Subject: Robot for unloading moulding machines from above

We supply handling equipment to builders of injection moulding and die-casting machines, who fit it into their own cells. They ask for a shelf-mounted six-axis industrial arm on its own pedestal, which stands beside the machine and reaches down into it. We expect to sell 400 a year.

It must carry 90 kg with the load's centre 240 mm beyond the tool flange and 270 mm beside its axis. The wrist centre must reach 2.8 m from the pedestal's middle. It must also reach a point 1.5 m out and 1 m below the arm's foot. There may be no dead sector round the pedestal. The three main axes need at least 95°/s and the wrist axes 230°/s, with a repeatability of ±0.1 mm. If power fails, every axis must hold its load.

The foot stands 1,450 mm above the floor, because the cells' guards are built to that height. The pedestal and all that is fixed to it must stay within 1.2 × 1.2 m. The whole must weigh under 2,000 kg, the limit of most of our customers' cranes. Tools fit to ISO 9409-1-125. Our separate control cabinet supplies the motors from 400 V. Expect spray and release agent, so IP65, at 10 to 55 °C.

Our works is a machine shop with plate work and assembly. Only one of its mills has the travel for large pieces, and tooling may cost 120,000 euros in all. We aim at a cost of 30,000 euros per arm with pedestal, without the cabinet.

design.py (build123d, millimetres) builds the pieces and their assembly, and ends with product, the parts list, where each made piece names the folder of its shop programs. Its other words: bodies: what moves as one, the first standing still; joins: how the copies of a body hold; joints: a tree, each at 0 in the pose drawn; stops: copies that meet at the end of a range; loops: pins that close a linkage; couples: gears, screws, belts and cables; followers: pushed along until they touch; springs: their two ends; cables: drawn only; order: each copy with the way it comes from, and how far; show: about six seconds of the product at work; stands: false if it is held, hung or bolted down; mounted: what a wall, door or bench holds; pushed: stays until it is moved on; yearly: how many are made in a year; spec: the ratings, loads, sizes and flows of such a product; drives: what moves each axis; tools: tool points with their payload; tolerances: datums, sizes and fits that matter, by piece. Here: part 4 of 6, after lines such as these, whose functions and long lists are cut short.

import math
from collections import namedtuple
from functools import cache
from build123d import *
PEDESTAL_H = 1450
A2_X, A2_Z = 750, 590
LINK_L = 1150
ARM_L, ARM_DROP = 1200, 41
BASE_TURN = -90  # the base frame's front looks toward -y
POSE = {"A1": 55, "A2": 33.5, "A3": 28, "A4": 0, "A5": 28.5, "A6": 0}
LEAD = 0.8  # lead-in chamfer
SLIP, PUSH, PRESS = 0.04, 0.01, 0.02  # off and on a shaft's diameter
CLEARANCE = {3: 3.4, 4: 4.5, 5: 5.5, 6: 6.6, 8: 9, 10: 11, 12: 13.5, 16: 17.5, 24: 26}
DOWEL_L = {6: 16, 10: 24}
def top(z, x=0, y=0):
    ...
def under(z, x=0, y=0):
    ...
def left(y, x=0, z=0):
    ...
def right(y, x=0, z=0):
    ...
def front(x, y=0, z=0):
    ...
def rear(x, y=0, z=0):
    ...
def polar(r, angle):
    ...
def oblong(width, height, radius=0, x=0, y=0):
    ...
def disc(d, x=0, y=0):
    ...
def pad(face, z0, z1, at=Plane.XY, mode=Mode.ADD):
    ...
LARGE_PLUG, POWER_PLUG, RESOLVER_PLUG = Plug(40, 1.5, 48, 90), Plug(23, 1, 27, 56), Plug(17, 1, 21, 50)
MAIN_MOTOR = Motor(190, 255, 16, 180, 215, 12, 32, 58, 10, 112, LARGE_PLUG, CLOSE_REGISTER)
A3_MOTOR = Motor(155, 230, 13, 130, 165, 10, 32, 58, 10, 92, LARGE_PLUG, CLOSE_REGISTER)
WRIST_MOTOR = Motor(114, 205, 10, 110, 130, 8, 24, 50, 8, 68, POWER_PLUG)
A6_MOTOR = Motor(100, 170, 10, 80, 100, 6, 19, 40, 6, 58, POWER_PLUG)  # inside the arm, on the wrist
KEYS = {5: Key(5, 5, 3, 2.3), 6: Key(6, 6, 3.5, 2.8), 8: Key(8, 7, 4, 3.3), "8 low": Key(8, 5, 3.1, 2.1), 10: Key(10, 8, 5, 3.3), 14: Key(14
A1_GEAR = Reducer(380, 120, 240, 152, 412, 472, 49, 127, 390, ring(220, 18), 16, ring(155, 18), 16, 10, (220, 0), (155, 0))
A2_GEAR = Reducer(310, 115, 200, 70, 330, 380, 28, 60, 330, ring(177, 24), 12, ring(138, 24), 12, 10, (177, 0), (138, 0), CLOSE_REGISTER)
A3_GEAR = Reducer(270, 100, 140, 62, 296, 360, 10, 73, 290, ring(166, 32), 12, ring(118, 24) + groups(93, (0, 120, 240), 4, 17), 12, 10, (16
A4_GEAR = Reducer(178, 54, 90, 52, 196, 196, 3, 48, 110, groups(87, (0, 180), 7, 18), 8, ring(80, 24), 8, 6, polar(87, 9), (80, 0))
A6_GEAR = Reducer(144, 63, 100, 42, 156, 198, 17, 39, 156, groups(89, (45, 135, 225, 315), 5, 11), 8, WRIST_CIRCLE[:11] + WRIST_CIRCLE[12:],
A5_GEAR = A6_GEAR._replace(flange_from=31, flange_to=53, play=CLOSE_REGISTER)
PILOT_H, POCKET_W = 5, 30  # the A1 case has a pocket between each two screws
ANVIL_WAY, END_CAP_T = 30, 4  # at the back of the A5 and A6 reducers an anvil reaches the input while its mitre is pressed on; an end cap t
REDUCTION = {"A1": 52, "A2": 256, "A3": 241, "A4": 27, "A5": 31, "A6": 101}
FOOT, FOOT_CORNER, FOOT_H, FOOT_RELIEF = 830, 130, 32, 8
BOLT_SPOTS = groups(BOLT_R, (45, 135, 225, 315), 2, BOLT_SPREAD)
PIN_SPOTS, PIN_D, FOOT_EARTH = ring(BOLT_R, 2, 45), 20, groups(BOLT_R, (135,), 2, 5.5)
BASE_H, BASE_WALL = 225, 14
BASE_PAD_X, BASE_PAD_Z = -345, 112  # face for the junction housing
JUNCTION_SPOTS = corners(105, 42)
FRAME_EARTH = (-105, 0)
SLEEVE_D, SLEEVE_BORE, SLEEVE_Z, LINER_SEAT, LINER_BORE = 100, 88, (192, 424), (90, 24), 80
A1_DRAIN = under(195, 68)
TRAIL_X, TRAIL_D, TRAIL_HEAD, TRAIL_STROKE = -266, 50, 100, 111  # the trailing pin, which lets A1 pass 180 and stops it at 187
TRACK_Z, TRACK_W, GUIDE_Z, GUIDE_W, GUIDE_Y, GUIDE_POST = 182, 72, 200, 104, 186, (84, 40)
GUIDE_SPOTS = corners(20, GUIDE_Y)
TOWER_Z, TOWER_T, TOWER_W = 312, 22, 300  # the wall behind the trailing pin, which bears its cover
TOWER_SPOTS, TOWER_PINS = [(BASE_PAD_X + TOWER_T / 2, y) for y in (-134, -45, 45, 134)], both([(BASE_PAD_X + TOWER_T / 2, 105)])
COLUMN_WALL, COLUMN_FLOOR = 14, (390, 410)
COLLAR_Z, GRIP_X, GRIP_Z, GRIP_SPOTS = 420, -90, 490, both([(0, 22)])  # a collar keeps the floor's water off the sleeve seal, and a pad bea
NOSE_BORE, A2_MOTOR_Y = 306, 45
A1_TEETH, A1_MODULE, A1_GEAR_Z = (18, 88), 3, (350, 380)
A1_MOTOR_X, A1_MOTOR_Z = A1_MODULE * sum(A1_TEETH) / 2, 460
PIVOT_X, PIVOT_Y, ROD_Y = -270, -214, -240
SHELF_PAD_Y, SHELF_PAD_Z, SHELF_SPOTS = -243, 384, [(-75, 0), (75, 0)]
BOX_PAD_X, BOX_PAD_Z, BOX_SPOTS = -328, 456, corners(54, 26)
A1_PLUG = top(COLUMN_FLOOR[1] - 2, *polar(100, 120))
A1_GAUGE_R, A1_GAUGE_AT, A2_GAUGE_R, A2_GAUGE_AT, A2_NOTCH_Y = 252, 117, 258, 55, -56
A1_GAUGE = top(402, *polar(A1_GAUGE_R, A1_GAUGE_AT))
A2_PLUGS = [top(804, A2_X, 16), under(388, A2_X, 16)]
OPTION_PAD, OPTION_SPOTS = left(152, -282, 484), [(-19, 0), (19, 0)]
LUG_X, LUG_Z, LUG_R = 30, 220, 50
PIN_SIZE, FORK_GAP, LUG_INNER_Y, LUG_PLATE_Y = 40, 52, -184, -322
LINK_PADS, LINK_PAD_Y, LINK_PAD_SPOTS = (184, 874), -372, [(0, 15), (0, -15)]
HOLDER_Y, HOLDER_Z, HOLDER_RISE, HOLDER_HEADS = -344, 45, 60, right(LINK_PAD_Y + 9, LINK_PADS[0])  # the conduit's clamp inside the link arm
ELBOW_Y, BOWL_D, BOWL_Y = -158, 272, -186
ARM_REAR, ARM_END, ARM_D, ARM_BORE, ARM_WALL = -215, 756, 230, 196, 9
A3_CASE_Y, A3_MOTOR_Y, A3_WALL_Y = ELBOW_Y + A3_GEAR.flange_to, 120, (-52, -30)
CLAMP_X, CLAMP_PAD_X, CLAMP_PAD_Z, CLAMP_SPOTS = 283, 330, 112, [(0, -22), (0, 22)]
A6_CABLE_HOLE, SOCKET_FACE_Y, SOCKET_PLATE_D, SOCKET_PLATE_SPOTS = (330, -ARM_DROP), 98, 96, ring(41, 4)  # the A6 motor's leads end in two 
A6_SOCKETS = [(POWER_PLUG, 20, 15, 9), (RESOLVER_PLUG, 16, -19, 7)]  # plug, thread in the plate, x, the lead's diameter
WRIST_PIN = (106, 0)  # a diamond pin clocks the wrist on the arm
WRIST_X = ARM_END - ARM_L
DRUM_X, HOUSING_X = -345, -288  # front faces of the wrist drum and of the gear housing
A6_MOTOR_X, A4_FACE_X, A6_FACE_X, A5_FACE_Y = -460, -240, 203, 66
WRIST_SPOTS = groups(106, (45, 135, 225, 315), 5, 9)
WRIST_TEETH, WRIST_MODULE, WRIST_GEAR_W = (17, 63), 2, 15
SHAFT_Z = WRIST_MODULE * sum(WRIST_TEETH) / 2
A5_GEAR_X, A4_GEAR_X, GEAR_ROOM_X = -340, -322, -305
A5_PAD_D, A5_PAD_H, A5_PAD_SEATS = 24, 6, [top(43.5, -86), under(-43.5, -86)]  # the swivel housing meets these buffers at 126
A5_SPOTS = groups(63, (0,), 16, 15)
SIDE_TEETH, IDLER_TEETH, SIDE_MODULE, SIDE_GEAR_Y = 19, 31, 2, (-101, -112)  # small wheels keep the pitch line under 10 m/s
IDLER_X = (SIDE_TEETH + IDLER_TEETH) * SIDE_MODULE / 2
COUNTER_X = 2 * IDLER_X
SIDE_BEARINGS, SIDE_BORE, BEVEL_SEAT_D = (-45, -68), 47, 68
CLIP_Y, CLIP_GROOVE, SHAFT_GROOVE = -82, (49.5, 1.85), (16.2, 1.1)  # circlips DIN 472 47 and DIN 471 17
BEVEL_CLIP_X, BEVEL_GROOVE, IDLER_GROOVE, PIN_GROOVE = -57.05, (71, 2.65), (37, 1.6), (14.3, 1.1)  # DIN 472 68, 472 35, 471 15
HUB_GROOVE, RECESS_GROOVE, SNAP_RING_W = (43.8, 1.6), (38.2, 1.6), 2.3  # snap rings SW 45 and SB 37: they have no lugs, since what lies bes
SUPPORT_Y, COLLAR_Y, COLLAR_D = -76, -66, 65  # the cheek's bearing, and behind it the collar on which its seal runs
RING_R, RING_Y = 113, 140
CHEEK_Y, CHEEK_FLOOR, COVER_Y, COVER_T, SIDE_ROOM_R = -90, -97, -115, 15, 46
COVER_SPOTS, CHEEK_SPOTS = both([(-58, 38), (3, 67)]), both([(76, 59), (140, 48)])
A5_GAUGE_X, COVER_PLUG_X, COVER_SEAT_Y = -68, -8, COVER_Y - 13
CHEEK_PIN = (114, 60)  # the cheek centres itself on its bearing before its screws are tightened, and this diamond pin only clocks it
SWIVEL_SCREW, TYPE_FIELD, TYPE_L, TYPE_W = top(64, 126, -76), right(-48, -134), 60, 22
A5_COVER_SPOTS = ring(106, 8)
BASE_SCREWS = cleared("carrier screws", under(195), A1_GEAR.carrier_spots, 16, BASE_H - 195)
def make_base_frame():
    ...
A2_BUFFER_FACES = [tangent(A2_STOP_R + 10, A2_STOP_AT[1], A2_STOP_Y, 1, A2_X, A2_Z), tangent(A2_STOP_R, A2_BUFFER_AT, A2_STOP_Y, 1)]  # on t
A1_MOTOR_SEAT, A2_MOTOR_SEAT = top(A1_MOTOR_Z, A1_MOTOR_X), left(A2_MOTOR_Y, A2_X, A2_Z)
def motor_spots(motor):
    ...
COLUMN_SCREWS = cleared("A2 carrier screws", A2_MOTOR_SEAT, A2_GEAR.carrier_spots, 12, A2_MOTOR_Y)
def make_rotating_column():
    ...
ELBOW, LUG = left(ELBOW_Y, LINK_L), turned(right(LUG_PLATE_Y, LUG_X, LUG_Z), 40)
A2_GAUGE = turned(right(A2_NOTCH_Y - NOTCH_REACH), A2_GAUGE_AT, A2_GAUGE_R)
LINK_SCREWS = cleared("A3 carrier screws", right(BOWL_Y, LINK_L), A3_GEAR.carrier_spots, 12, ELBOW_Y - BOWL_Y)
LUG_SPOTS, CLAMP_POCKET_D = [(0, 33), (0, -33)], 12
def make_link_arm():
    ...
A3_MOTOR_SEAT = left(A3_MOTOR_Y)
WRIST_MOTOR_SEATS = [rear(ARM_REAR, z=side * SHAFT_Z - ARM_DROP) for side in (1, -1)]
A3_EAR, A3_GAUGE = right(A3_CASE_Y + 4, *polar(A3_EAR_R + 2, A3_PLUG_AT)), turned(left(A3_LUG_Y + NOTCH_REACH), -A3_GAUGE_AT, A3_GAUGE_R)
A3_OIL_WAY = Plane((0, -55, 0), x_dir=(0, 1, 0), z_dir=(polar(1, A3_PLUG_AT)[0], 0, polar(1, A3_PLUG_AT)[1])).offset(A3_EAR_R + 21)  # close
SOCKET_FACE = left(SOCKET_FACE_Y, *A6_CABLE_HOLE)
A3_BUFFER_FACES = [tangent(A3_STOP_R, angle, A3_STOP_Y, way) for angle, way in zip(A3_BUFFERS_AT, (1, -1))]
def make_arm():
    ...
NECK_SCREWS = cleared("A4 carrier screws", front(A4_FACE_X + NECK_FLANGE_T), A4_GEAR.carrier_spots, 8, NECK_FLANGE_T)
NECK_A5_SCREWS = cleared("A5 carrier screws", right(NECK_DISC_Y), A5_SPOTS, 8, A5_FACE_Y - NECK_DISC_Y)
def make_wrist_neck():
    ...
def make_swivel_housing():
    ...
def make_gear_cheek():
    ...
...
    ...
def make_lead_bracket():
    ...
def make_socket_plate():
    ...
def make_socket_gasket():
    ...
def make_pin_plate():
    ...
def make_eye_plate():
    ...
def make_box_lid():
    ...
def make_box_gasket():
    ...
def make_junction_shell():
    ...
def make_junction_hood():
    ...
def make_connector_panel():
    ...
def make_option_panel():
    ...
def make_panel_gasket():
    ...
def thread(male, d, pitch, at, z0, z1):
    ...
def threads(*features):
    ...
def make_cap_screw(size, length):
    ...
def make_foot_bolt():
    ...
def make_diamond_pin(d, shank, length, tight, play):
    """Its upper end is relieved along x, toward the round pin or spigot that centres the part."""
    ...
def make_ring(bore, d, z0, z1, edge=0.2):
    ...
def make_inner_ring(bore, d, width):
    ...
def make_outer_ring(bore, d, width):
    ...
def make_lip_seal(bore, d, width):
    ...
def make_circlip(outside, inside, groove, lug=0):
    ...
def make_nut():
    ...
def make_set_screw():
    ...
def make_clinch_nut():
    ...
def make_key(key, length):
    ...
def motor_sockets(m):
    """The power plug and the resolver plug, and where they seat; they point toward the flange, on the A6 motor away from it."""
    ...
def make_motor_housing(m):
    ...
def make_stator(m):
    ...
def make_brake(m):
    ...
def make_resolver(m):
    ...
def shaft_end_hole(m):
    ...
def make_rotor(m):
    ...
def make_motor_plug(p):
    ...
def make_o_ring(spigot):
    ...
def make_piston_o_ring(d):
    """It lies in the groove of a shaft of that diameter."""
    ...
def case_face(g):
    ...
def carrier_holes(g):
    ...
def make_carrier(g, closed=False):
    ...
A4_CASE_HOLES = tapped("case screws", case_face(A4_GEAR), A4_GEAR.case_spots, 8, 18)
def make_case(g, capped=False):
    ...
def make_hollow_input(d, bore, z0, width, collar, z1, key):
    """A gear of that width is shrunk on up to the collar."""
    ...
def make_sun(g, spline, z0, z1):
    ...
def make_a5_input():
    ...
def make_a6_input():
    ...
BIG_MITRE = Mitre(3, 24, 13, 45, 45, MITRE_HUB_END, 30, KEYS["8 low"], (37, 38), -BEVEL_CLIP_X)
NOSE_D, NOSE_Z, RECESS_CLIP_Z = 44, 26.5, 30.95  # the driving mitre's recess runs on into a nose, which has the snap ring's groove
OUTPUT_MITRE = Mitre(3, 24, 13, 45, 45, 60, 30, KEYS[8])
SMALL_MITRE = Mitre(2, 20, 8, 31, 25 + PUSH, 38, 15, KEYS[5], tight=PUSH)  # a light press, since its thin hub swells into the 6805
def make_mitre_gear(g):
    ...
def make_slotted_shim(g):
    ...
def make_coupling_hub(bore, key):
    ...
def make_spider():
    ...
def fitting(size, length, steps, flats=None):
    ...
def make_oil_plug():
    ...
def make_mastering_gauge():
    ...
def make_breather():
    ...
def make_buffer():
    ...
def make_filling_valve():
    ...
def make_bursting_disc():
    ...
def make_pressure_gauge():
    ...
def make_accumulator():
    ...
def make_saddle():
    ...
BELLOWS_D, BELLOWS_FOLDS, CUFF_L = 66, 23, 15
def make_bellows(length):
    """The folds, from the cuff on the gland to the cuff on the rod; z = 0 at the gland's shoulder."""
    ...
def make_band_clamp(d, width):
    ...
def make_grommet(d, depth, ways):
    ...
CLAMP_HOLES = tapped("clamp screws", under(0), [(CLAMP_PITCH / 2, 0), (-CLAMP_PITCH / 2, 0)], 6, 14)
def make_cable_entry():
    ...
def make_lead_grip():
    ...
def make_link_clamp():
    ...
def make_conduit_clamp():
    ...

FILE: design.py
def make_motor_connector():
    with BuildPart() as connector:
        pad(oblong(140, 43, 4), 0, 5)
        pad(oblong(118, 42, 5), 5, 28)
        pad(oblong(104, 32, 3), -14, 0)
        pad(oblong(108, 34, 3), 14, 28, mode=Mode.SUBTRACT)
        pad([disc(CLEARANCE[4], x - X30_AT[0], y - X30_AT[1]) for x, y in X30_SPOTS], 0, 5, mode=Mode.SUBTRACT)
    return connector.part


def make_data_connector():
    with BuildPart() as connector:
        fitting(25, 10, [(24, 26)], (30, 0, 5))
        pad(disc(18), 12, 26, mode=Mode.SUBTRACT)
    return connector.part


def make_probe_socket():
    with BuildPart() as connector:
        fitting(16, 8, [(15, 24), (18, 34)], (19, 0, 5))
    return connector.part


def make_bulkhead_socket(plug, size):
    with BuildPart() as connector:
        fitting(size, 12, [(size + 3, 5), (plug.thread, 14)], (size + 5, 0, 5))
    return connector.part


def make_blanking_plug(size):
    with BuildPart() as plug:
        fitting(size, 8, [(size + 7, 4)])
    return plug.part


# ================================================================ where everything lies
BASE = Pos(0, 0, PEDESTAL_H) * Rot(0, 0, BASE_TURN)
COLUMN = BASE * Rot(0, 0, POSE["A1"])
LINK = COLUMN * Pos(A2_X, 0, A2_Z) * Rot(0, POSE["A2"], 0)
ARM = LINK * Pos(LINK_L, 0, 0) * Rot(0, POSE["A3"], 0)
WRIST = ARM * Pos(ARM_L, 0, -ARM_DROP)
NECK = WRIST * Rot(POSE["A4"], 0, 0)
SWIVEL = NECK * Rot(0, POSE["A5"], 0)
FLANGE = SWIVEL * Rot(POSE["A6"], 0, 0)
FLIP = Rot(180, 0, 0)


def on(frame, plane, angle=0):
    return frame * plane.location * Rot(0, 0, angle)


def up(z):
    return Pos(0, 0, z)


def spots(place, points):
    return [place * Pos(x, y) for x, y in points]


def radial(place, spot):
    return place * Pos(*spot) * Rot(0, 0, math.degrees(math.atan2(spot[1], spot[0])))


def point(frame, x=0, y=0, z=0):
    return [round(v, 3) for v in (frame * Pos(x, y, z)).position]


def way(frame, x=0, y=0, z=0):
    return [round(v, 6) for v in (frame * Pos(x, y, z)).position - frame.position]


def meshed(phase, toward, count, other):
    """The angle at which a spur gear stands so that it meshes with one at that phase."""
    return toward + 180 + 180 / other - (phase - toward) * count / other


def key_place(shaft, keyway):
    return on(shaft, key_plane(keyway))


# main axes
A1_CARRIER, A1_CASE = on(BASE, under(BASE_H)), on(COLUMN, under(BASE_H))
A2_CARRIER, A2_CASE = on(COLUMN, left(0, A2_X, A2_Z)), on(LINK, left(0))
A3_CARRIER, A3_CASE = on(LINK, right(ELBOW_Y, LINK_L)), on(ARM, right(ELBOW_Y))
A1_SHAFT = on(COLUMN, top(0, A1_MOTOR_X), meshed(0, 0, A1_TEETH[1], A1_TEETH[0]))
A2_SHAFT, A3_SHAFT = A2_CARRIER, on(ARM, left(0))
STOP = COLUMN * up(BASE_H + A1_GEAR.flange_from - WING_Z[1])

# wrist
AXIAL = on(WRIST, front(0))
A4_CARRIER, A4_CASE = on(NECK, front(A4_FACE_X)), on(WRIST, front(A4_FACE_X))
A5_CARRIER, A5_CASE = on(NECK, right(A5_FACE_Y)), on(SWIVEL, right(A5_FACE_Y))
A6_CARRIER, A6_CASE = on(FLANGE, front(A6_FACE_X)), on(SWIVEL, front(A6_FACE_X))
END_CAPS = [A5_CASE * up(-A5_GEAR.length - 0.75) * FLIP, A6_CARRIER * up(PILOT_H - LEAD - END_CAP_T)]
A4_SHAFT, A5_SHAFT = (on(WRIST, front(0, z=side * SHAFT_Z), meshed(0, side * 90, WRIST_TEETH[1], WRIST_TEETH[0]) + 8 * 360 / WRIST_TEETH[0]) for side in (1, -1))
BIG_HALF, SMALL_HALF = 180 / BIG_MITRE.count, 180 / SMALL_MITRE.count
A5_INPUT = on(NECK, left(0), BIG_HALF)
IDLER_PHASE = meshed(SMALL_HALF + POSE["A5"], 0, SIDE_TEETH, IDLER_TEETH)
COUNTER_PHASE = meshed(IDLER_PHASE, 0, IDLER_TEETH, SIDE_TEETH)
IDLER_AXIS = on(SWIVEL, right(0, IDLER_X))
CROSS_SHAFT, COUNTER_SHAFT = on(NECK, right(0), SMALL_HALF), on(SWIVEL, right(0, COUNTER_X), COUNTER_PHASE)
A6_INPUT = on(SWIVEL, front(COUNTER_X), 180 - COUNTER_PHASE + SMALL_HALF)
SIDE_SHAFTS, PINION_SHAFTS = [CROSS_SHAFT, COUNTER_SHAFT], [A4_SHAFT, A5_SHAFT]
STUBS = [place for shaft in PINION_SHAFTS for place in (shaft * up(STUB_ENDS[0]), shaft * up(STUB_ENDS[1]) * FLIP)]
MOTOR_HUBS, TAIL_HUBS = [shaft * up(MOTOR_END_X) for shaft in PINION_SHAFTS], [shaft * up(TAIL_X) * FLIP for shaft in PINION_SHAFTS]
A6_HUBS = [AXIAL * up(INNER_X[0] - JAW_GAP), AXIAL * up(INNER_X[0]) * FLIP]

MAIN_MOTORS, A3_MOTOR_AT = [on(COLUMN, A1_MOTOR_SEAT), on(COLUMN, A2_MOTOR_SEAT, 180)], on(ARM, A3_MOTOR_SEAT, 180)
MAIN_ROTORS = [A1_SHAFT * up(A1_MOTOR_Z), A2_SHAFT * up(A2_MOTOR_Y)]
WRIST_MOTORS = [on(ARM, seat) for seat in WRIST_MOTOR_SEATS]
WRIST_ROTORS = [shaft * up(ARM_REAR - ARM_L) * FLIP for shaft in (A4_SHAFT, A5_SHAFT)]
A6_MOTOR_AT = on(WRIST, rear(A6_MOTOR_X))
MOTORS = [*zip(MAIN_MOTORS, [MAIN_MOTOR] * 2), (A3_MOTOR_AT, A3_MOTOR), *zip(WRIST_MOTORS, [WRIST_MOTOR] * 2), (A6_MOTOR_AT, A6_MOTOR)]
PLUGS = [(plug, on(place, at)) for place, m in MOTORS for plug, at in motor_sockets(m)]

# counterbalance
REAR_PIN, FRONT_PIN = Vector(point(COLUMN, PIVOT_X, ROD_Y, A2_Z)), Vector(point(LINK, LUG_X, ROD_Y, LUG_Z))
BALANCER_L = (FRONT_PIN - REAR_PIN).length
CYLINDER = Plane(REAR_PIN, x_dir=Vector(way(COLUMN, y=-1)).cross(FRONT_PIN - REAR_PIN), z_dir=FRONT_PIN - REAR_PIN).location
ROD_AT = CYLINDER * up(BALANCER_L)
EYES = [place * Plane((0, 0, 0), x_dir=(0, 0, side), z_dir=(0, 1, 0)).location for place, side in ((CYLINDER, 1), (ROD_AT, -1))]
PINS = [on(COLUMN, right(ROD_Y - FORK_GAP / 2, PIVOT_X, A2_Z)), on(LINK, LUG)]
BELLOWS_Z = BLOCK_Z[1] + 9
BELLOWS_L = round(BALANCER_L - EYE_FLAT - 4 - BELLOWS_Z)

# boxes and brackets
SHELL_AT = on(BASE, rear(BASE_PAD_X, z=BASE_PAD_Z))
SLOPE = Plane((BASE_PAD_X - (JUNCTION_TOP + JUNCTION_FOOT) / 2, 0, sum(JUNCTION_Z) / 2), x_dir=(polar(1, JUNCTION_SLOPE)[1], 0, polar(1, JUNCTION_SLOPE)[0]), z_dir=(-polar(1, JUNCTION_SLOPE)[0], 0, polar(1, JUNCTION_SLOPE)[1]))
HOOD_AT = on(BASE, SLOPE)
PANEL_AT, STOP_COVER_AT = HOOD_AT * up(PANEL_GASKET_FITTED), on(BASE, top(TOWER_Z), 90)
BOX_AT = on(COLUMN, rear(BOX_PAD_X, z=BOX_PAD_Z))
SHELF_AT = on(COLUMN, right(SHELF_PAD_Y, 0, SHELF_PAD_Z), 90)
BRACKET_AT = on(ARM, top(CLAMP_PAD_Z, CLAMP_PAD_X), -90)
CLAMPS = [*(on(COLUMN, top(SHELF_Z, x, CONDUIT_Y), 90) for x in SHELF_CLAMPS), on(ARM, top(CLAMP_PAD_Z + SHELF_T, CLAMP_X, CLAMP_Y))]
LINK_CLAMP = on(LINK, left(HOLDER_Y, LINK_PADS[0]), -90)
SOCKET_PLATE_AT = on(ARM, SOCKET_FACE) * up(SOCKET_GASKET_FITTED)
SOCKETS = [SOCKET_PLATE_AT * Pos(x, 0, SOCKET_PLATE.t) for _, _, x, _ in A6_SOCKETS]
PLUGS += [(plug, place * up(5)) for (plug, *_), place in zip(A6_SOCKETS, SOCKETS)]
WALLS = [Rot(0, 0, angle) * on(Location(), right(PEDESTAL_WALL - PEDESTAL_W / 2, -PEDESTAL_WALL / 2, WALL_H / 2)) for angle in (0, 90, 270, 180)]
RIBS = [Rot(0, 0, angle) * on(Location(), right(side * RIB_Y + PEDESTAL_WALL / 2, 0, WALL_H - RIB_H / 2), 2 * angle) for angle in (0, 90) for side in (1, -1)]
BUFFERS = [on(COLUMN, A2_BUFFER_FACES[0]), on(LINK, A2_BUFFER_FACES[1]), *(on(ARM, face) for face in A3_BUFFER_FACES)]
A5_BUFFERS = [on(NECK, at) for at in A5_PAD_SEATS]
OIL_PLUGS = [on(COLUMN, A1_PLUG), *(on(COLUMN, at) for at in A2_PLUGS), on(ARM, A3_EAR), *(on(AXIAL, at) for at in DRUM_PLUGS), on(SWIVEL, right(COVER_SEAT_Y, COVER_PLUG_X)), on(SWIVEL, left(RING_Y + 13))]
PORT_AT = {name: on(CYLINDER, at) for name, (at, *_) in PORTS.items()}
DRAIN_PLUGS = [PORT_AT["drain plug"], on(BASE, A1_DRAIN)]
GAUGES = [on(COLUMN, A1_GAUGE), on(LINK, A2_GAUGE), on(ARM, A3_GAUGE), on(SWIVEL, right(COVER_SEAT_Y, A5_GAUGE_X))]  # A4 and A6 are set by a key that is laid in two notches in line
BOX_FITTINGS = spots(on(BOX_AT, BOX_SIDE), BOX_SIDE_SPOTS)
GUIDE_AT, LID_AT, EARTH_NUT = BASE * Pos(TRAIL_X, 0, GUIDE_Z), BOX_AT * up(BOX_D + GASKET_FITTED), PANEL_AT * Pos(*EARTH_AT) * FLIP

# O-rings: the spigot that each lies round, body, place
O_RINGS = {f"{axis} carrier O-ring": (g.pilot_d, owner, place)
           for axis, g, owner, place in (("A1", A1_GEAR, "base", A1_CARRIER), ("A2", A2_GEAR, "column", A2_CARRIER), ("A4", A4_GEAR, "neck", A4_CARRIER), ("A5", A5_GEAR, "neck", A5_CARRIER))}
O_RINGS |= {f"{axis} case O-ring": (g.spigot_d, owner, on(place, case_face(g)))
            for axis, g, owner, place in (("A1", A1_GEAR, "column", A1_CASE), ("A3", A3_GEAR, "arm", A3_CASE), ("A4", A4_GEAR, "arm", A4_CASE), ("A6", A6_GEAR, "swivel", A6_CASE))}

# the reducers' dowels: copy, what it is pressed into, body, place
REDUCERS = {"A1": (A1_GEAR, A1_CARRIER, "base", A1_CASE, "column"), "A2": (A2_GEAR, A2_CARRIER, "column", A2_CASE, "link arm"), "A3": (A3_GEAR, A3_CARRIER, "link arm", A3_CASE, "arm"),
            "A4": (A4_GEAR, A4_CARRIER, "neck", A4_CASE, "arm"), "A5": (A5_GEAR, A5_CARRIER, "neck", A5_CASE, "swivel"), "A6": (A6_GEAR, A6_CARRIER, "flange", A6_CASE, "swivel")}
# No anvil reaches the back of a carrier that its case closes in, so that pin is pressed into the bare casting, and its relieved end enters the carrier.
PIN_HOSTS = {"A2 reducer carrier-1": "Rotating column-1", "A4 reducer carrier-1": "Wrist neck-1", "A5 reducer carrier-1": "Wrist neck-1"}
CLOCKING = [(f"{'Main' if k < 3 else 'Wrist'} reducer dowel-{2 * (k % 3) + j}", PIN_HOSTS.get(part, part), owner, radial(face, spot) * (FLIP if part in PIN_HOSTS else Location()) * up(-DOWEL_L[g.dowel] / 2))
            for k, (axis, (g, carrier, carrier_body, case, case_body)) in enumerate(REDUCERS.items())
            for j, part, owner, face, spot in ((1, f"{axis} reducer carrier-1", carrier_body, carrier, g.carrier_pin), (2, f"{axis} reducer case-1", case_body, on(case, case_face(g)), g.case_pin))]
DOWELS = [*spots(AXIAL * up(DRUM_X - 8), WRIST_PINS), *spots(BASE * up(TOWER_Z - 9), TOWER_PINS)]
CLOCKING_PINS = [radial(AXIAL * up(WRIST_X - 8), WRIST_PIN), radial(on(SWIVEL, right(CHEEK_Y + 8)), CHEEK_PIN)]

# bearings: bore, outside, width
B6002, B6004, B6202, B6204, B6805, B6812, B6906, B6909 = (15, 32, 9), (20, 42, 12), (15, 35, 11), (20, 47, 14), (25, 37, 7), (60, 78, 10), (30, 47, 9), (45, 68, 12)
PINION_SEATS = [shaft * up(z) for shaft in PINION_SHAFTS for z in (GEAR_ROOM_X, PINION_REAR_X)]
SIDE_SEATS = [shaft * up(-y) for shaft in SIDE_SHAFTS for y in SIDE_BEARINGS]
HOLLOW_SEAT, INNER_SEAT, BIG_SEAT, SMALL_SEAT = (AXIAL * up(z) for z in (HOLLOW_REAR_X, INNER_REAR_X, -57, -38))
SUPPORT_SEAT, IDLER_SEAT = on(NECK, right(SUPPORT_Y)), IDLER_AXIS * up(IDLER_Z[0])

# cap screws, grade 12.9: size, length, body, finish, places
BLACK, ZINC, ORANGE = "blackened steel", "zinc steel", "#f07812 paint"
SCREWS = {
    "A1 carrier screw": (16, 60, "base", BLACK, spots(on(BASE, BASE_SCREWS.at), BASE_SCREWS.spots)),
    "A1 case screw": (16, 100, "column", ORANGE, spots(A1_CASE * up(-A1_GEAR.flange_from), A1_GEAR.case_spots[2:-2])),
    "A1 stop screw": (16, 120, "column", ORANGE, spots(STOP * up(WING_Z[0]) * FLIP, STOP_SPOTS)),
    "Pin guide screw": (16, 50, "base", BLACK, spots(GUIDE_AT * up(GUIDE.t), GUIDE_SPOTS)),
    "Stop cover screw": (8, 20, "base", ZINC, spots(BASE * up(TOWER_Z + STOP_COVER_T), TOWER_SPOTS)),
    "Foot earth screw": (8, 12, "base", ZINC, spots(BASE * up(FOOT_H), FOOT_EARTH)),
    "Option pad screw": (8, 12, "column", ZINC, spots(on(COLUMN, OPTION_PAD), OPTION_SPOTS)),
    "A1 pinion screw, thread lock": (12, 60, "A1 rotor", BLACK, [A1_SHAFT * up(A1_SCREW_Z) * FLIP]),
    "A1 motor screw": (12, 35, "column", ZINC, spots(MAIN_MOTORS[0] * up(MAIN_MOTOR.flange), motor_spots(MAIN_MOTOR))),
    "A2 carrier screw": (12, 65, "column", ORANGE, spots(on(COLUMN, COLUMN_SCREWS.at), COLUMN_SCREWS.spots)),
    "A2 case screw": (12, 40, "link arm", ORANGE, spots(A2_CASE * up(-A2_GEAR.flange_from - 13), A2_GEAR.case_spots)),
    "A2 motor screw": (12, 35, "column", ZINC, spots(MAIN_MOTORS[1] * up(MAIN_MOTOR.flange), motor_spots(MAIN_MOTOR))),

    "A3 carrier screw": (12, 50, "link arm", ORANGE, spots(on(LINK, LINK_SCREWS.at), LINK_SCREWS.spots)),
    "A3 case screw": (12, 90, "arm", ORANGE, spots(A3_CASE * up(-A3_GEAR.flange_from), A3_GEAR.case_spots)),
    "A3 motor screw": (10, 35, "arm", ZINC, spots(A3_MOTOR_AT * up(A3_MOTOR.flange), motor_spots(A3_MOTOR))),
    "Wrist motor screw": (8, 25, "arm", ZINC, [p for place in WRIST_MOTORS for p in spots(place * up(WRIST_MOTOR.flange), motor_spots(WRIST_MOTOR))]),
    "A6 motor screw": (6, 20, "arm", ZINC, spots(A6_MOTOR_AT * up(A6_MOTOR.flange), motor_spots(A6_MOTOR))),
    "Wrist screw": (8, 180, "arm", BLACK, spots(AXIAL * up(HOUSING_X), WRIST_SPOTS)),
    "Drum screw": (6, 50, "arm", BLACK, spots(on(AXIAL, under(DRUM_HEADS_X)), DRUM_SPOTS)),
    "A4 case screw": (8, 35, "arm", BLACK, spots(on(AXIAL, A4_HEADS), A4_GEAR.case_spots)),
    "A4 carrier screw": (8, 40, "neck", ORANGE, spots(on(NECK, NECK_SCREWS.at), NECK_SCREWS.spots)),
    "A5 carrier screw": (8, 35, "neck", ORANGE, spots(on(NECK, NECK_A5_SCREWS.at), A5_SPOTS)),
    "A5 case screw": (8, 40, "swivel", BLACK, spots(A5_CASE * up(-A5_GEAR.flange_to) * FLIP, A5_GEAR.case_spots)),
    "A5 cover screw": (5, 16, "swivel", ORANGE, spots(on(SWIVEL, left(RING_Y + 6)), A5_COVER_SPOTS)),
    "A6 case screw": (8, 40, "swivel", ORANGE, spots(A6_CASE * up(-A6_GEAR.flange_from), A6_GEAR.case_spots)),
    "Flange screw": (8, 40, "flange", BLACK, spots(on(on(FLANGE, front(0)), FLANGE_HEADS), FLANGE_SPOTS)),
    "Cover screw": (6, 20, "swivel", ORANGE, spots(on(SWIVEL, COVER_HEADS), COVER_SPOTS)),
    "Cheek screw": (6, 45, "swivel", ORANGE, spots(on(SWIVEL, COVER_HEADS), CHEEK_SPOTS)),
    "Eye plate screw, thread lock": (8, 20, "column", ZINC, spots(PINS[0] * up(PIN_PLATE_T), PIN_HOLES)),
    "Pin plate screw, thread lock": (8, 20, "link arm", BLACK, spots(PINS[1] * up(PIN_PLATE_T), PIN_HOLES + LUG_SPOTS)),
    "Shelf screw, thread lock": (10, 20, "column", ZINC, spots(on(COLUMN, right(SHELF_PAD_Y - SHELF_T, 0, SHELF_PAD_Z)), SHELF_SPOTS)),
    "Shelf clamp screw": (6, 16, "column", ZINC, [p for place in CLAMPS[:2] for p in spots(place * up(-SHELF_T) * FLIP, CLAMP_HOLES.spots)]),
    "Arm clamp screw": (6, 16, "arm", ZINC, spots(CLAMPS[2] * up(-SHELF_T) * FLIP, CLAMP_HOLES.spots)),
    "Bracket screw, thread lock": (6, 12, "arm", ZINC, spots(on(ARM, top(CLAMP_PAD_Z + SHELF_T, CLAMP_PAD_X)), CLAMP_SPOTS)),
    "Box screw": (6, 16, "column", ZINC, spots(BOX_AT * up(BOX_FLOOR), BOX_SPOTS)),
    "Board screw": (3, 8, "column", ZINC, spots(BOX_AT * up(BOARD_Z + BOARD_T), BOARD_SPOTS)),
    "Lead bracket screw, thread lock": (8, 16, "column", ZINC, spots(COLUMN * Pos(GRIP_X, 0, COLLAR_Z + SHELF_T), GRIP_SPOTS)),
    "Link clamp screw": (6, 30, "link arm", BLACK, spots(on(LINK, HOLDER_HEADS), LINK_PAD_SPOTS)),
    "Socket plate screw": (5, 14, "arm", ZINC, spots(SOCKET_PLATE_AT * up(SOCKET_PLATE.t), SOCKET_PLATE_SPOTS)),
    "Swivel option screw": (8, 10, "swivel", ORANGE, [on(SWIVEL, SWIVEL_SCREW)]),
    "Lid screw": (5, 16, "column", ZINC, spots(LID_AT * up(BOX_LID.t), BOX_LID_SPOTS)),
    "Junction screw": (8, 16, "base", ZINC, spots(SHELL_AT * up(JUNCTION_T), JUNCTION_SPOTS)),
    "Panel screw": (4, 14, "base", ZINC, spots(PANEL_AT * up(PANEL_T), PANEL_SPOTS)),
    "Connector screw": (4, 10, "base", ZINC, spots(PANEL_AT * up(PANEL_T + 5), X30_SPOTS)),
    "Earth screw, thread lock": (8, 16, "base", ZINC, spots(PANEL_AT * up(PANEL_T), [EARTH_AT])),
    "Frame earth screw, thread lock": (8, 16, "base", ZINC, spots(SHELL_AT * up(JUNCTION_T), [FRAME_EARTH])),
}


def screws(name):
    size, length, _, _, places = SCREWS[name]
    return each(places, make_cap_screw(size, length))


def each(places, piece):
    return [place * piece for place in places]


if __name__ == "__main__":
    assembly = Compound(children=[
        Pos() * make_pedestal_floor(),  # Pedestal floor-1
        *each(WALLS[:3], make_pedestal_wall()),  # Pedestal wall
        WALLS[3] * make_pedestal_rear_wall(),  # Pedestal rear wall-1
        *each(RIBS, make_pedestal_rib()),  # Pedestal rib
        BASE * up(-PIN_DEPTH) * make_pedestal_top(),  # Pedestal top-1
        BASE * Pos(*PIN_SPOTS[0], -PIN_DEPTH) * make_ring(0, PIN_D, 0, 50, 2),  # Locating pin-1
        BASE * Pos(*PIN_SPOTS[1], -PIN_DEPTH) * Rot(0, 0, 45) * make_diamond_pin(PIN_D, PIN_DEPTH, 50, 3 * PRESS, 2 * SLIP),  # Diamond pin-1
        BASE * make_base_frame(),  # Base frame-1
        *each(spots(BASE * up(FOOT_H), BOLT_SPOTS), make_ring(25, 44, 0, 4)),  # Foot washer
        *each(spots(BASE * up(FOOT_H + 4), BOLT_SPOTS), make_foot_bolt()),  # Foot bolt
        BASE * make_a1_sleeve(),  # A1 cable sleeve-1
        BASE * make_a1_liner(),  # A1 cable liner-1
        BASE * Pos(TRAIL_X, 0) * make_trailing_pin(),  # Trailing pin-1
        GUIDE_AT * make_pin_guide(),  # Pin guide-1
        STOP_COVER_AT * make_stop_cover(),  # Stop cover-1
        BASE * Rot(0, 0, NOTCH_PIN_AT) * Pos(A1_GAUGE_R, 0, TOWER_Z + STOP_COVER_T) * make_notch_pin(),  # Notch pin-1
        SHELL_AT * make_junction_shell(),  # Junction shell-1
        SHELL_AT * make_cable_entry(),  # Cable entry grommet-1
        HOOD_AT * up(-JUNCTION_T) * make_junction_hood(),  # Junction hood-1
        *each([place * FLIP for place in spots(HOOD_AT * up(-JUNCTION_T), PANEL_SPOTS)], make_clinch_nut()),  # Clinch nut
        HOOD_AT * make_panel_gasket(),  # Panel gasket-1
        PANEL_AT * make_connector_panel(),  # Connector panel-1
        PANEL_AT * make_option_panel(),  # Option panel-1
        EARTH_NUT * make_nut(),  # Earth nut-1
        PANEL_AT * Pos(*X30_AT, PANEL_T) * make_motor_connector(),  # Motor connector-1
        PANEL_AT * Pos(*X31_AT, PANEL_T) * make_data_connector(),  # Data connector-1
        *each(spots(PANEL_AT * up(PANEL_T), BLANKS[0] + BLANKS[1]), make_blanking_plug(25)),  # Blanking plug
        A1_CARRIER * make_carrier(A1_GEAR),  # A1 reducer carrier-1
        A1_CASE * make_case(A1_GEAR),  # A1 reducer case-1
        A1_CASE * make_hollow_input(150, 112, BASE_H - CENTRE_TEETH.z1, CENTRE_TEETH.z1 - CENTRE_TEETH.z0, 5, -10, KEYS[14]),  # A1 reducer input-1
        COLUMN * make_a1_centre_gear(),  # A1 centre gear-1
        A1_SHAFT * make_a1_pinion(),  # A1 pinion-1
        STOP * make_a1_stop(),  # A1 stop-1
        *each([on(STOP, face) for face in STOP_FACES], make_buffer()),  # A1 buffer
        COLUMN * make_rotating_column(),  # Rotating column-1
        COLUMN * up(COLUMN_FLOOR[0]) * make_lip_seal(SLEEVE_D - 0.2, 120, 12),  # Sleeve seal-1
        COLUMN * Pos(GRIP_X, 0, COLLAR_Z) * make_lead_bracket(),  # Lead bracket-1
        COLUMN * up(GRIP_Z) * make_lead_grip(),  # Lead grommet-1
        *each([rotor * up(-22) for rotor in MAIN_ROTORS], make_lip_seal(SOCKET_D, 80, 10)),  # Motor seal
        *each(MAIN_MOTORS, make_motor_housing(MAIN_MOTOR)),  # Main motor housing
        *each(MAIN_MOTORS, make_stator(MAIN_MOTOR)),  # Main motor stator
        *each(MAIN_MOTORS, make_brake(MAIN_MOTOR)),  # Main motor brake
        *each(MAIN_MOTORS, make_resolver(MAIN_MOTOR)),  # Main motor resolver
        *each(MAIN_ROTORS, make_rotor(MAIN_MOTOR)),  # Main motor rotor
        A3_MOTOR_AT * make_motor_housing(A3_MOTOR),  # A3 motor housing-1
        A3_MOTOR_AT * make_stator(A3_MOTOR),  # A3 motor stator-1
        A3_MOTOR_AT * make_brake(A3_MOTOR),  # A3 motor brake-1
        A3_MOTOR_AT * make_resolver(A3_MOTOR),  # A3 motor resolver-1
        A3_SHAFT * up(A3_MOTOR_Y) * make_rotor(A3_MOTOR),  # A3 motor rotor-1
        *each(WRIST_MOTORS, make_motor_housing(WRIST_MOTOR)),  # Wrist motor housing
        *each(WRIST_MOTORS, make_stator(WRIST_MOTOR)),  # Wrist motor stator
        *each(WRIST_MOTORS, make_brake(WRIST_MOTOR)),  # Wrist motor brake
        *each(WRIST_MOTORS, make_resolver(WRIST_MOTOR)),  # Wrist motor resolver
        *each(WRIST_ROTORS, make_rotor(WRIST_MOTOR)),  # Wrist motor rotor
        A6_MOTOR_AT * make_motor_housing(A6_MOTOR),  # A6 motor housing-1
        A6_MOTOR_AT * make_stator(A6_MOTOR),  # A6 motor stator-1
        A6_MOTOR_AT * make_brake(A6_MOTOR),  # A6 motor brake-1
        A6_MOTOR_AT * make_resolver(A6_MOTOR),  # A6 motor resolver-1
        A6_MOTOR_AT * make_rotor(A6_MOTOR),  # A6 motor rotor-1
        *each([place for _, place in PLUGS[:6:2]], make_motor_plug(LARGE_PLUG)),  # Large power plug
        *each([place for _, place in PLUGS[6::2]], make_motor_plug(POWER_PLUG)),  # Power plug
        *each([place for _, place in PLUGS[1::2]], make_motor_plug(RESOLVER_PLUG)),  # Resolver plug
        BOX_AT * make_resolver_box(),  # Resolver box-1
        BOX_AT * Pos(0, BOX_DROP, BOARD_Z) * make_resolver_board(),  # Resolver board-1
        BOX_AT * up(BOX_FLOOR) * make_grommet(44.6, BOX_FLOOR, BOX_WAYS),  # Box grommet-1
        BOX_FITTINGS[0] * make_probe_socket(),  # Probe socket-1
        BOX_FITTINGS[1] * make_blanking_plug(16),  # Box blanking plug-1
        BOX_AT * up(BOX_D) * make_box_gasket(),  # Box gasket-1
        *each(spots(BOX_AT * up(BOX_D), BOX_LID_SPOTS), make_ring(5.3, LID_SPACER_D, 0, GASKET_FITTED)),  # Lid spacer
        LID_AT * make_box_lid(),  # Resolver box lid-1
        SHELF_AT * make_conduit_shelf(),  # Conduit shelf-1
        BRACKET_AT * make_conduit_bracket(),  # Conduit bracket-1
        *each(CLAMPS, make_conduit_clamp()),  # Conduit clamp
        A2_CARRIER * make_carrier(A2_GEAR),  # A2 reducer carrier-1
        A2_CASE * make_case(A2_GEAR, True),  # A2 reducer case-1
        A2_SHAFT * make_sun(A2_GEAR, A2_SPLINE, -114.5, -70),  # A2 reducer sun-1
        A2_SHAFT * make_a2_input_shaft(),  # A2 input shaft-1
        LINK * make_link_arm(),  # Link arm-1
        LINK_CLAMP * make_link_clamp(),  # Link conduit clamp-1
        *each(BUFFERS[:2], make_buffer()),  # A2 buffer
        *each(BUFFERS[2:], make_buffer()),  # A3 buffer
        A3_CARRIER * make_carrier(A3_GEAR, True),  # A3 reducer carrier-1
        A3_CASE * make_case(A3_GEAR),  # A3 reducer case-1
        A3_CASE * make_sun(A3_GEAR, A3_SPLINE, -98, -56),  # A3 reducer sun-1
        A3_SHAFT * make_a3_input_shaft(),  # A3 input shaft-1
        A3_SHAFT * up(A3_WALL_Y[0]) * make_lip_seal(INPUT_D, 52, 8),  # A3 seal-1
        ARM * make_arm(),  # Arm-1
        on(ARM, SOCKET_FACE) * make_socket_gasket(),  # Socket gasket-1
        SOCKET_PLATE_AT * make_socket_plate(),  # Socket plate-1
        SOCKETS[0] * make_bulkhead_socket(*A6_SOCKETS[0][:2]),  # A6 power socket-1
        SOCKETS[1] * make_bulkhead_socket(*A6_SOCKETS[1][:2]),  # A6 resolver socket-1
        on(ARM, A3_OIL_WAY) * make_set_screw(),  # Oil way screw-1
        *each(PINION_SHAFTS, make_connecting_tube()),  # Connecting tube
        *each(STUBS, make_shaft_stub()),  # Shaft stub
        *each([*(key_place(stub, STUB_KEYWAY) for stub in STUBS), *(key_place(shaft, TAIL_KEYWAY) for shaft in PINION_SHAFTS)], make_key(KEYS[6], 22)),  # Coupling key
        *each([*(stub * FLIP for stub in STUBS), *TAIL_HUBS, A6_HUBS[0]], make_coupling_hub(TAIL_D, KEYS[6])),  # Coupling hub
        *each(MOTOR_HUBS, make_coupling_hub(WRIST_MOTOR.shaft_d, KEYS[8])),  # Motor coupling hub
        A6_HUBS[1] * make_coupling_hub(INNER_D, KEYS[5]),  # Inner coupling hub-1
        *each([*(stub * FLIP for stub in STUBS), A6_HUBS[0]], make_spider()),  # Coupling spider
        A4_SHAFT * make_a4_pinion_shaft(),  # A4 pinion shaft-1
        A5_SHAFT * make_a5_pinion_shaft(),  # A5 pinion shaft-1
        *each(PINION_SEATS, make_inner_ring(*B6004)),  # Pinion bearing inner
        *each(PINION_SEATS, make_outer_ring(*B6004)),  # Pinion bearing outer
        *each([shaft * up(WRIST_X + 7) * FLIP for shaft in PINION_SHAFTS], make_lip_seal(20, 30, 7)),  # Pinion seal
        AXIAL * make_wrist_drum(),  # Wrist drum-1
        AXIAL * make_wrist_gear_housing(),  # Wrist gear housing-1
        *each(DOWELS, make_ring(0, 6, 0, DOWEL_L[6], 0.6)),  # Dowel
        *each([place for *_, place in CLOCKING[:6]], make_diamond_pin(10, DOWEL_L[10] / 2, DOWEL_L[10], PRESS, PRESS)),  # Main reducer dowel
        *each([place for *_, place in CLOCKING[6:]], make_diamond_pin(6, DOWEL_L[6] / 2, DOWEL_L[6], PRESS, PRESS)),  # Wrist reducer dowel
        *each(CLOCKING_PINS, make_diamond_pin(6, DOWEL_L[6] / 2, DOWEL_L[6], PRESS, PRESS)),  # Clocking pin
        AXIAL * make_a4_gear(),  # A4 gear-1
        A4_CASE * make_case(A4_GEAR),  # A4 reducer case-1
        A4_CARRIER * make_carrier(A4_GEAR),  # A4 reducer carrier-1
        A4_CASE * make_hollow_input(50, 38, A4_GEAR_X - A4_FACE_X, WRIST_GEAR_W, 10, -8, KEYS["8 low"]),  # A4 reducer input-1
        AXIAL * make_a5_gear(),  # A5 gear-1
        AXIAL * make_hollow_shaft(),  # Hollow shaft-1
        key_place(AXIAL, HOLLOW_KEYWAYS[0]) * make_key(KEYS["8 low"], 18),  # A5 gear key-1
        key_place(AXIAL, HOLLOW_KEYWAYS[1]) * make_key(KEYS["8 low"], 32),  # A5 mitre key-1
        HOLLOW_SEAT * make_inner_ring(*B6906),  # Hollow shaft bearing inner-1
        HOLLOW_SEAT * make_outer_ring(*B6906),  # Hollow shaft bearing outer-1
        INNER_SEAT * make_inner_ring(*B6002),  # Inner shaft bearing inner-1
        INNER_SEAT * make_outer_ring(*B6002),  # Inner shaft bearing outer-1
        INNER_SEAT * up(-1) * FLIP * make_lip_seal(INNER_D, 26, 7),  # Inner shaft seal-1
        AXIAL * make_inner_shaft(),  # Inner shaft-1
        *each([*(key_place(AXIAL, k) for k in INNER_KEYWAYS), *(key_place(shaft, k) for shaft in SIDE_SHAFTS for k in SIDE_KEYWAYS)], make_key(KEYS[5], SMALL_KEY_L)),  # Small key
        NECK * make_wrist_neck(),  # Wrist neck-1
        *each(A5_BUFFERS, make_ring(0, A5_PAD_D - 0.4, 0, A5_PAD_H, 1)),  # A5 buffer
        AXIAL * FLIP * make_mitre_gear(BIG_MITRE),  # A5 driving mitre-1
        A5_INPUT * make_mitre_gear(OUTPUT_MITRE),  # A5 driven mitre-1
        A5_INPUT * make_slotted_shim(OUTPUT_MITRE),  # A5 mitre shim-1
        *each(SIDE_SHAFTS, make_ring(15.1, 21, SMALL_MITRE.end, SMALL_MITRE.end + SHIM, 0)),  # A6 mitre shim
        on(NECK, rear(BEVEL_CLIP_X)) * make_circlip(BEVEL_GROOVE[0], 62, BEVEL_GROOVE, 7.8),  # Mitre bearing circlip-1
        on(WRIST, rear(BEVEL_CLIP_X)) * make_circlip(HUB_GROOVE[0] + 2 * SNAP_RING_W, HUB_GROOVE[0], HUB_GROOVE),  # Mitre hub circlip-1
        AXIAL * up(-RECESS_CLIP_Z) * make_circlip(RECESS_GROOVE[0], RECESS_GROOVE[0] - 2 * SNAP_RING_W, RECESS_GROOVE),  # Mitre recess circlip-1
        AXIAL * make_ring(INNER_D + 0.1, 28, *INNER_WASHER_X, 0),  # Inner shaft washer-1
        *each([AXIAL * FLIP, *SIDE_SHAFTS, A6_INPUT], make_mitre_gear(SMALL_MITRE)),  # A6 mitre gear
        BIG_SEAT * make_inner_ring(*B6909),  # A5 mitre bearing inner-1
        BIG_SEAT * make_outer_ring(*B6909),  # A5 mitre bearing outer-1
        SMALL_SEAT * make_inner_ring(*B6805),  # A6 mitre bearing inner-1
        SMALL_SEAT * make_outer_ring(*B6805),  # A6 mitre bearing outer-1
        *each(SIDE_SHAFTS, make_side_shaft()),  # Side shaft
        *each(SIDE_SHAFTS, make_side_gear()),  # Side gear
        *each(SIDE_SEATS, make_inner_ring(*B6204)),  # Side bearing inner
        *each(SIDE_SEATS, make_outer_ring(*B6204)),  # Side bearing outer
        *each([on(NECK, right(CLIP_Y)), on(SWIVEL, right(CLIP_Y, COUNTER_X))], make_circlip(CLIP_GROOVE[0], 42, CLIP_GROOVE)),  # Circlip
        *each([shaft * up(-SIDE_GEAR_Y[1]) for shaft in SIDE_SHAFTS], make_circlip(21, SHAFT_GROOVE[0], SHAFT_GROOVE)),  # Shaft circlip
        IDLER_AXIS * make_idler_pin(),  # Idler pin-1
        IDLER_AXIS * Rot(0, 0, IDLER_PHASE) * make_idler_gear(),  # Idler gear-1
        IDLER_SEAT * make_inner_ring(*B6202),  # Idler bearing inner-1
        IDLER_SEAT * make_outer_ring(*B6202),  # Idler bearing outer-1

        IDLER_AXIS * up(IDLER_Z[1]) * make_circlip(IDLER_GROOVE[0], 31, IDLER_GROOVE),  # Idler gear circlip-1
        IDLER_AXIS * up(IDLER_Z[1]) * make_circlip(18.6, PIN_GROOVE[0], PIN_GROOVE),  # Idler pin circlip-1
        on(SWIVEL, left(COLLAR_Y - 9)) * make_lip_seal(COLLAR_D, 80, 8),  # Cheek seal-1
        SUPPORT_SEAT * make_inner_ring(*B6812),  # Support bearing inner-1
        SUPPORT_SEAT * make_outer_ring(*B6812),  # Support bearing outer-1
        A5_CARRIER * make_carrier(A5_GEAR),  # A5 reducer carrier-1
        A5_CASE * make_case(A5_GEAR, True),  # A5 reducer case-1
        A5_INPUT * up(A5_FACE_Y) * FLIP * make_a5_input(),  # A5 reducer input-1
        SWIVEL * make_swivel_housing(),  # Swivel housing-1
        on(SWIVEL, left(0)) * make_a5_cover(),  # A5 cover-1
        SWIVEL * make_gear_cheek(),  # Gear cheek-1
        SWIVEL * make_wrist_cover(),  # Wrist cover-1
        A6_CASE * make_case(A6_GEAR),  # A6 reducer case-1
        A6_CARRIER * make_carrier(A6_GEAR, True),  # A6 reducer carrier-1
        A6_INPUT * up(A6_FACE_X - COUNTER_X) * make_a6_input(),  # A6 reducer input-1
        *each(END_CAPS, make_ring(0, ANVIL_WAY, 0, END_CAP_T)),  # Reducer end cap
        on(FLANGE, front(0)) * make_tool_flange(),  # Tool flange-1
        O_RINGS["A1 carrier O-ring"][2] * make_o_ring(A1_GEAR.pilot_d),  # A1 carrier O-ring-1
        O_RINGS["A1 case O-ring"][2] * make_o_ring(A1_GEAR.spigot_d),  # A1 case O-ring-1
        O_RINGS["A2 carrier O-ring"][2] * make_o_ring(A2_GEAR.pilot_d),  # A2 carrier O-ring-1
        O_RINGS["A3 case O-ring"][2] * make_o_ring(A3_GEAR.spigot_d),  # A3 case O-ring-1
        O_RINGS["A4 carrier O-ring"][2] * make_o_ring(A4_GEAR.pilot_d),  # A4 carrier O-ring-1
        O_RINGS["A4 case O-ring"][2] * make_o_ring(A4_GEAR.spigot_d),  # A4 case O-ring-1
        O_RINGS["A5 carrier O-ring"][2] * make_o_ring(A5_GEAR.pilot_d),  # A5 carrier O-ring-1
        O_RINGS["A6 case O-ring"][2] * make_o_ring(A6_GEAR.spigot_d),  # A6 case O-ring-1
        *each(OIL_PLUGS, make_oil_plug()),  # Oil plug
        *each(GAUGES, make_mastering_gauge()),  # Mastering gauge
        *each(EYES, make_balancer_eye()),  # Balancer eye
        *each([eye * up(-11.5) for eye in EYES], make_inner_ring(PIN_SIZE, EYE_BORE, 23)),  # Eye bearing inner
        *each([eye * up(-11) for eye in EYES], make_outer_ring(PIN_SIZE, EYE_BORE, 22)),  # Eye bearing outer
        *each([eye * side for eye in EYES for side in (Location(), FLIP)], make_eye_spacer()),  # Eye spacer
        *each([eye * side for eye in EYES for side in (Location(), FLIP)], make_ring(48, 74, FORK_GAP / 2 - 2.1, FORK_GAP / 2 - 0.1)),  # Thrust washer
        *each(PINS, make_balancer_pin()),  # Balancer pin
        PINS[0] * make_eye_plate(),  # Eye plate-1
        PINS[1] * make_pin_plate(),  # Pin plate-1
        CYLINDER * make_cylinder_end(),  # Cylinder end-1
        CYLINDER * make_cylinder_barrel(),  # Cylinder barrel-1
        on(CYLINDER, BREATHER) * make_breather(),  # Breather-1
        CYLINDER * up(BARREL_RING_Z) * make_piston_o_ring(BARREL_SPIGOT),  # Barrel O-ring-1
        CYLINDER * up(GLAND_RING_Z) * make_piston_o_ring(56),  # Gland O-ring-1
        CYLINDER * make_valve_block(),  # Valve block-1
        CYLINDER * make_rod_gland(),  # Rod gland-1
        CYLINDER * up(SEAL_GROOVE_Z[1] - 8) * make_lip_seal(ROD_D - 2 * SQUEEZE, 35, 8),  # Rod seal-1
        CYLINDER * make_ring(ROD_D - SQUEEZE, 33, WIPER_GROOVE_Z[0] + 0.1, WIPER_GROOVE_Z[1] - 0.1, 0.6),  # Rod wiper-1
        PORT_AT["accumulator"] * make_accumulator(),  # Accumulator-1
        CYLINDER * up(BLOCK_Z[0] - 170) * make_saddle(),  # Accumulator saddle-1
        PORT_AT["gauge"] * make_pressure_gauge(),  # Pressure gauge-1
        *each([PORT_AT["filling valve"], PORT_AT["venting valve"]], make_filling_valve()),  # Filling valve
        CYLINDER * up(BLOCK_Z[0] - 60) * Rot(0, 0, 90) * make_band_clamp(BARREL_D, 14),  # Barrel band-1
        PORT_AT["bursting disc"] * make_bursting_disc(),  # Bursting disc-1
        *each(DRAIN_PLUGS, make_oil_plug()),  # Drain plug
        ROD_AT * make_piston_rod(),  # Piston rod-1
        ROD_AT * make_piston(),  # Piston-1
        ROD_AT * up(ROD_RING_Z) * make_piston_o_ring(ROD_D),  # Piston O-ring-1
        ROD_AT * make_ring(42, BORE_D + 2 * SQUEEZE, ROD_END + 11.2, ROD_END + 16.8, 1),  # Piston seal-1
        CYLINDER * up(BELLOWS_Z) * make_ring(47, 52, 0, CUFF_L),  # Bellows cuff-1
        CYLINDER * up(BELLOWS_Z) * make_bellows(BELLOWS_L),  # Bellows-1
        CYLINDER * up(BELLOWS_Z + 2) * make_band_clamp(52, 9),  # Band clamp-1
        CYLINDER * up(BELLOWS_Z + BELLOWS_L) * make_ring(ROD_D - 0.8, ROD_D + 3.2, -10, 0),  # Rod cuff-1
        CYLINDER * up(BELLOWS_Z + BELLOWS_L - 9.5) * make_band_clamp(ROD_D + 3.2, 9),  # Rod band-1
        *screws("A1 carrier screw"),  # A1 carrier screw
        *screws("A1 case screw"),  # A1 case screw
        *screws("A1 stop screw"),  # A1 stop screw
        *screws("Pin guide screw"),  # Pin guide screw
        *screws("Stop cover screw"),  # Stop cover screw
        *screws("Foot earth screw"),  # Foot earth screw
        *screws("Option pad screw"),  # Option pad screw
        *screws("A1 pinion screw, thread lock"),  # A1 pinion screw, thread lock
        *screws("A1 motor screw"),  # A1 motor screw
        *screws("A2 carrier screw"),  # A2 carrier screw
        *screws("A2 case screw"),  # A2 case screw
        *screws("A2 motor screw"),  # A2 motor screw
        *screws("A3 carrier screw"),  # A3 carrier screw
        *screws("A3 case screw"),  # A3 case screw
        *screws("A3 motor screw"),  # A3 motor screw
        *screws("Wrist motor screw"),  # Wrist motor screw
        *screws("A6 motor screw"),  # A6 motor screw
        *screws("Wrist screw"),  # Wrist screw
        *screws("Drum screw"),  # Drum screw
        *screws("A4 case screw"),  # A4 case screw
        *screws("A4 carrier screw"),  # A4 carrier screw
        *screws("A5 carrier screw"),  # A5 carrier screw
        *screws("A5 case screw"),  # A5 case screw
        *screws("A5 cover screw"),  # A5 cover screw
        *screws("A6 case screw"),  # A6 case screw
        *screws("Flange screw"),  # Flange screw
        *screws("Cover screw"),  # Cover screw
        *screws("Cheek screw"),  # Cheek screw
        *screws("Eye plate screw, thread lock"),  # Eye plate screw, thread lock
        *screws("Pin plate screw, thread lock"),  # Pin plate screw, thread lock
        *screws("Shelf screw, thread lock"),  # Shelf screw, thread lock
        *screws("Shelf clamp screw"),  # Shelf clamp screw
        *screws("Arm clamp screw"),  # Arm clamp screw
        *screws("Bracket screw, thread lock"),  # Bracket screw, thread lock
        *screws("Box screw"),  # Box screw
        *screws("Board screw"),  # Board screw
        *screws("Lead bracket screw, thread lock"),  # Lead bracket screw, thread lock
        *screws("Link clamp screw"),  # Link clamp screw
        *screws("Socket plate screw"),  # Socket plate screw
        *screws("Swivel option screw"),  # Swivel option screw
        *screws("Lid screw"),  # Lid screw
        *screws("Junction screw"),  # Junction screw
        *screws("Panel screw"),  # Panel screw
        *screws("Connector screw"),  # Connector screw
        *screws("Earth screw, thread lock"),  # Earth screw, thread lock
        *screws("Frame earth screw, thread lock"),  # Frame earth screw, thread lock
    ])


# ================================================================ product
IRON, ALLOY, GEAR_STEEL, SHAFT_STEEL, PLATE_STEEL = "ductile iron", "aluminium A356", "case-hardening steel 16MnCr5", "alloy steel 42CrMo4", "mild steel S235"
DARK = "#141416 paint"
JAW_COUPLING = "backlash-free jaw coupling, size 19, keyed steel hubs, 26 Nm, peak 52 Nm"


def made(name, material, finish, *cuts, planned=()):
    entry = {"folder": name.lower().replace(" ", "_"), "material": material, "finish": finish}
    if listed := threads(*cuts) + list(planned):
        entry["threads"] = listed
    return {name: entry}


def bought(name, what, finish="steel", grams=None, material=None, listed=None):
    return {name: {"bought": what, "finish": finish, **{key: value for key, value in (("grams", grams), ("material", material), ("threads", listed)) if value}}}


def stud(d, pitch, length):
    return [thread(True, d, pitch, Plane.XY, 0, -length)]


def motor(name, m, what, grams):
    listed = {"housing": [thread(True, plug.thread, plug.pitch, at, 0, 9) for plug, at in motor_sockets(m)], "rotor": threads(shaft_end_hole(m)) if m is MAIN_MOTOR else None}
    finishes = {"housing": "#222326 paint", "stator": "copper", "brake": "blackened steel", "resolver": "brass", "rotor": "steel"}
    return {key: entry for (part, finish), g in zip(finishes.items(), grams) for key, entry in bought(f"{name} {part}", what, finish, g, listed=listed.get(part)).items()}


def reducer(axis, g, inlet, rating, grams, hollow=""):
    what = f"{hollow}cycloidal reducer with main bearings, ratio {REDUCTION[axis]}, rated {rating} Nm, for {axis}"
    return (bought(f"{axis} reducer case", what, ORANGE, grams[0], listed=threads(A4_CASE_HOLES) if g is A4_GEAR else None)
            | bought(f"{axis} reducer carrier", what, ORANGE if axis == "A3" else "steel", grams[1], listed=threads(carrier_holes(g))) | bought(f"{axis} reducer {inlet}", what, "steel", grams[2]))


def bearing(name, what):
    return bought(f"{name} inner", what) | bought(f"{name} outer", what)
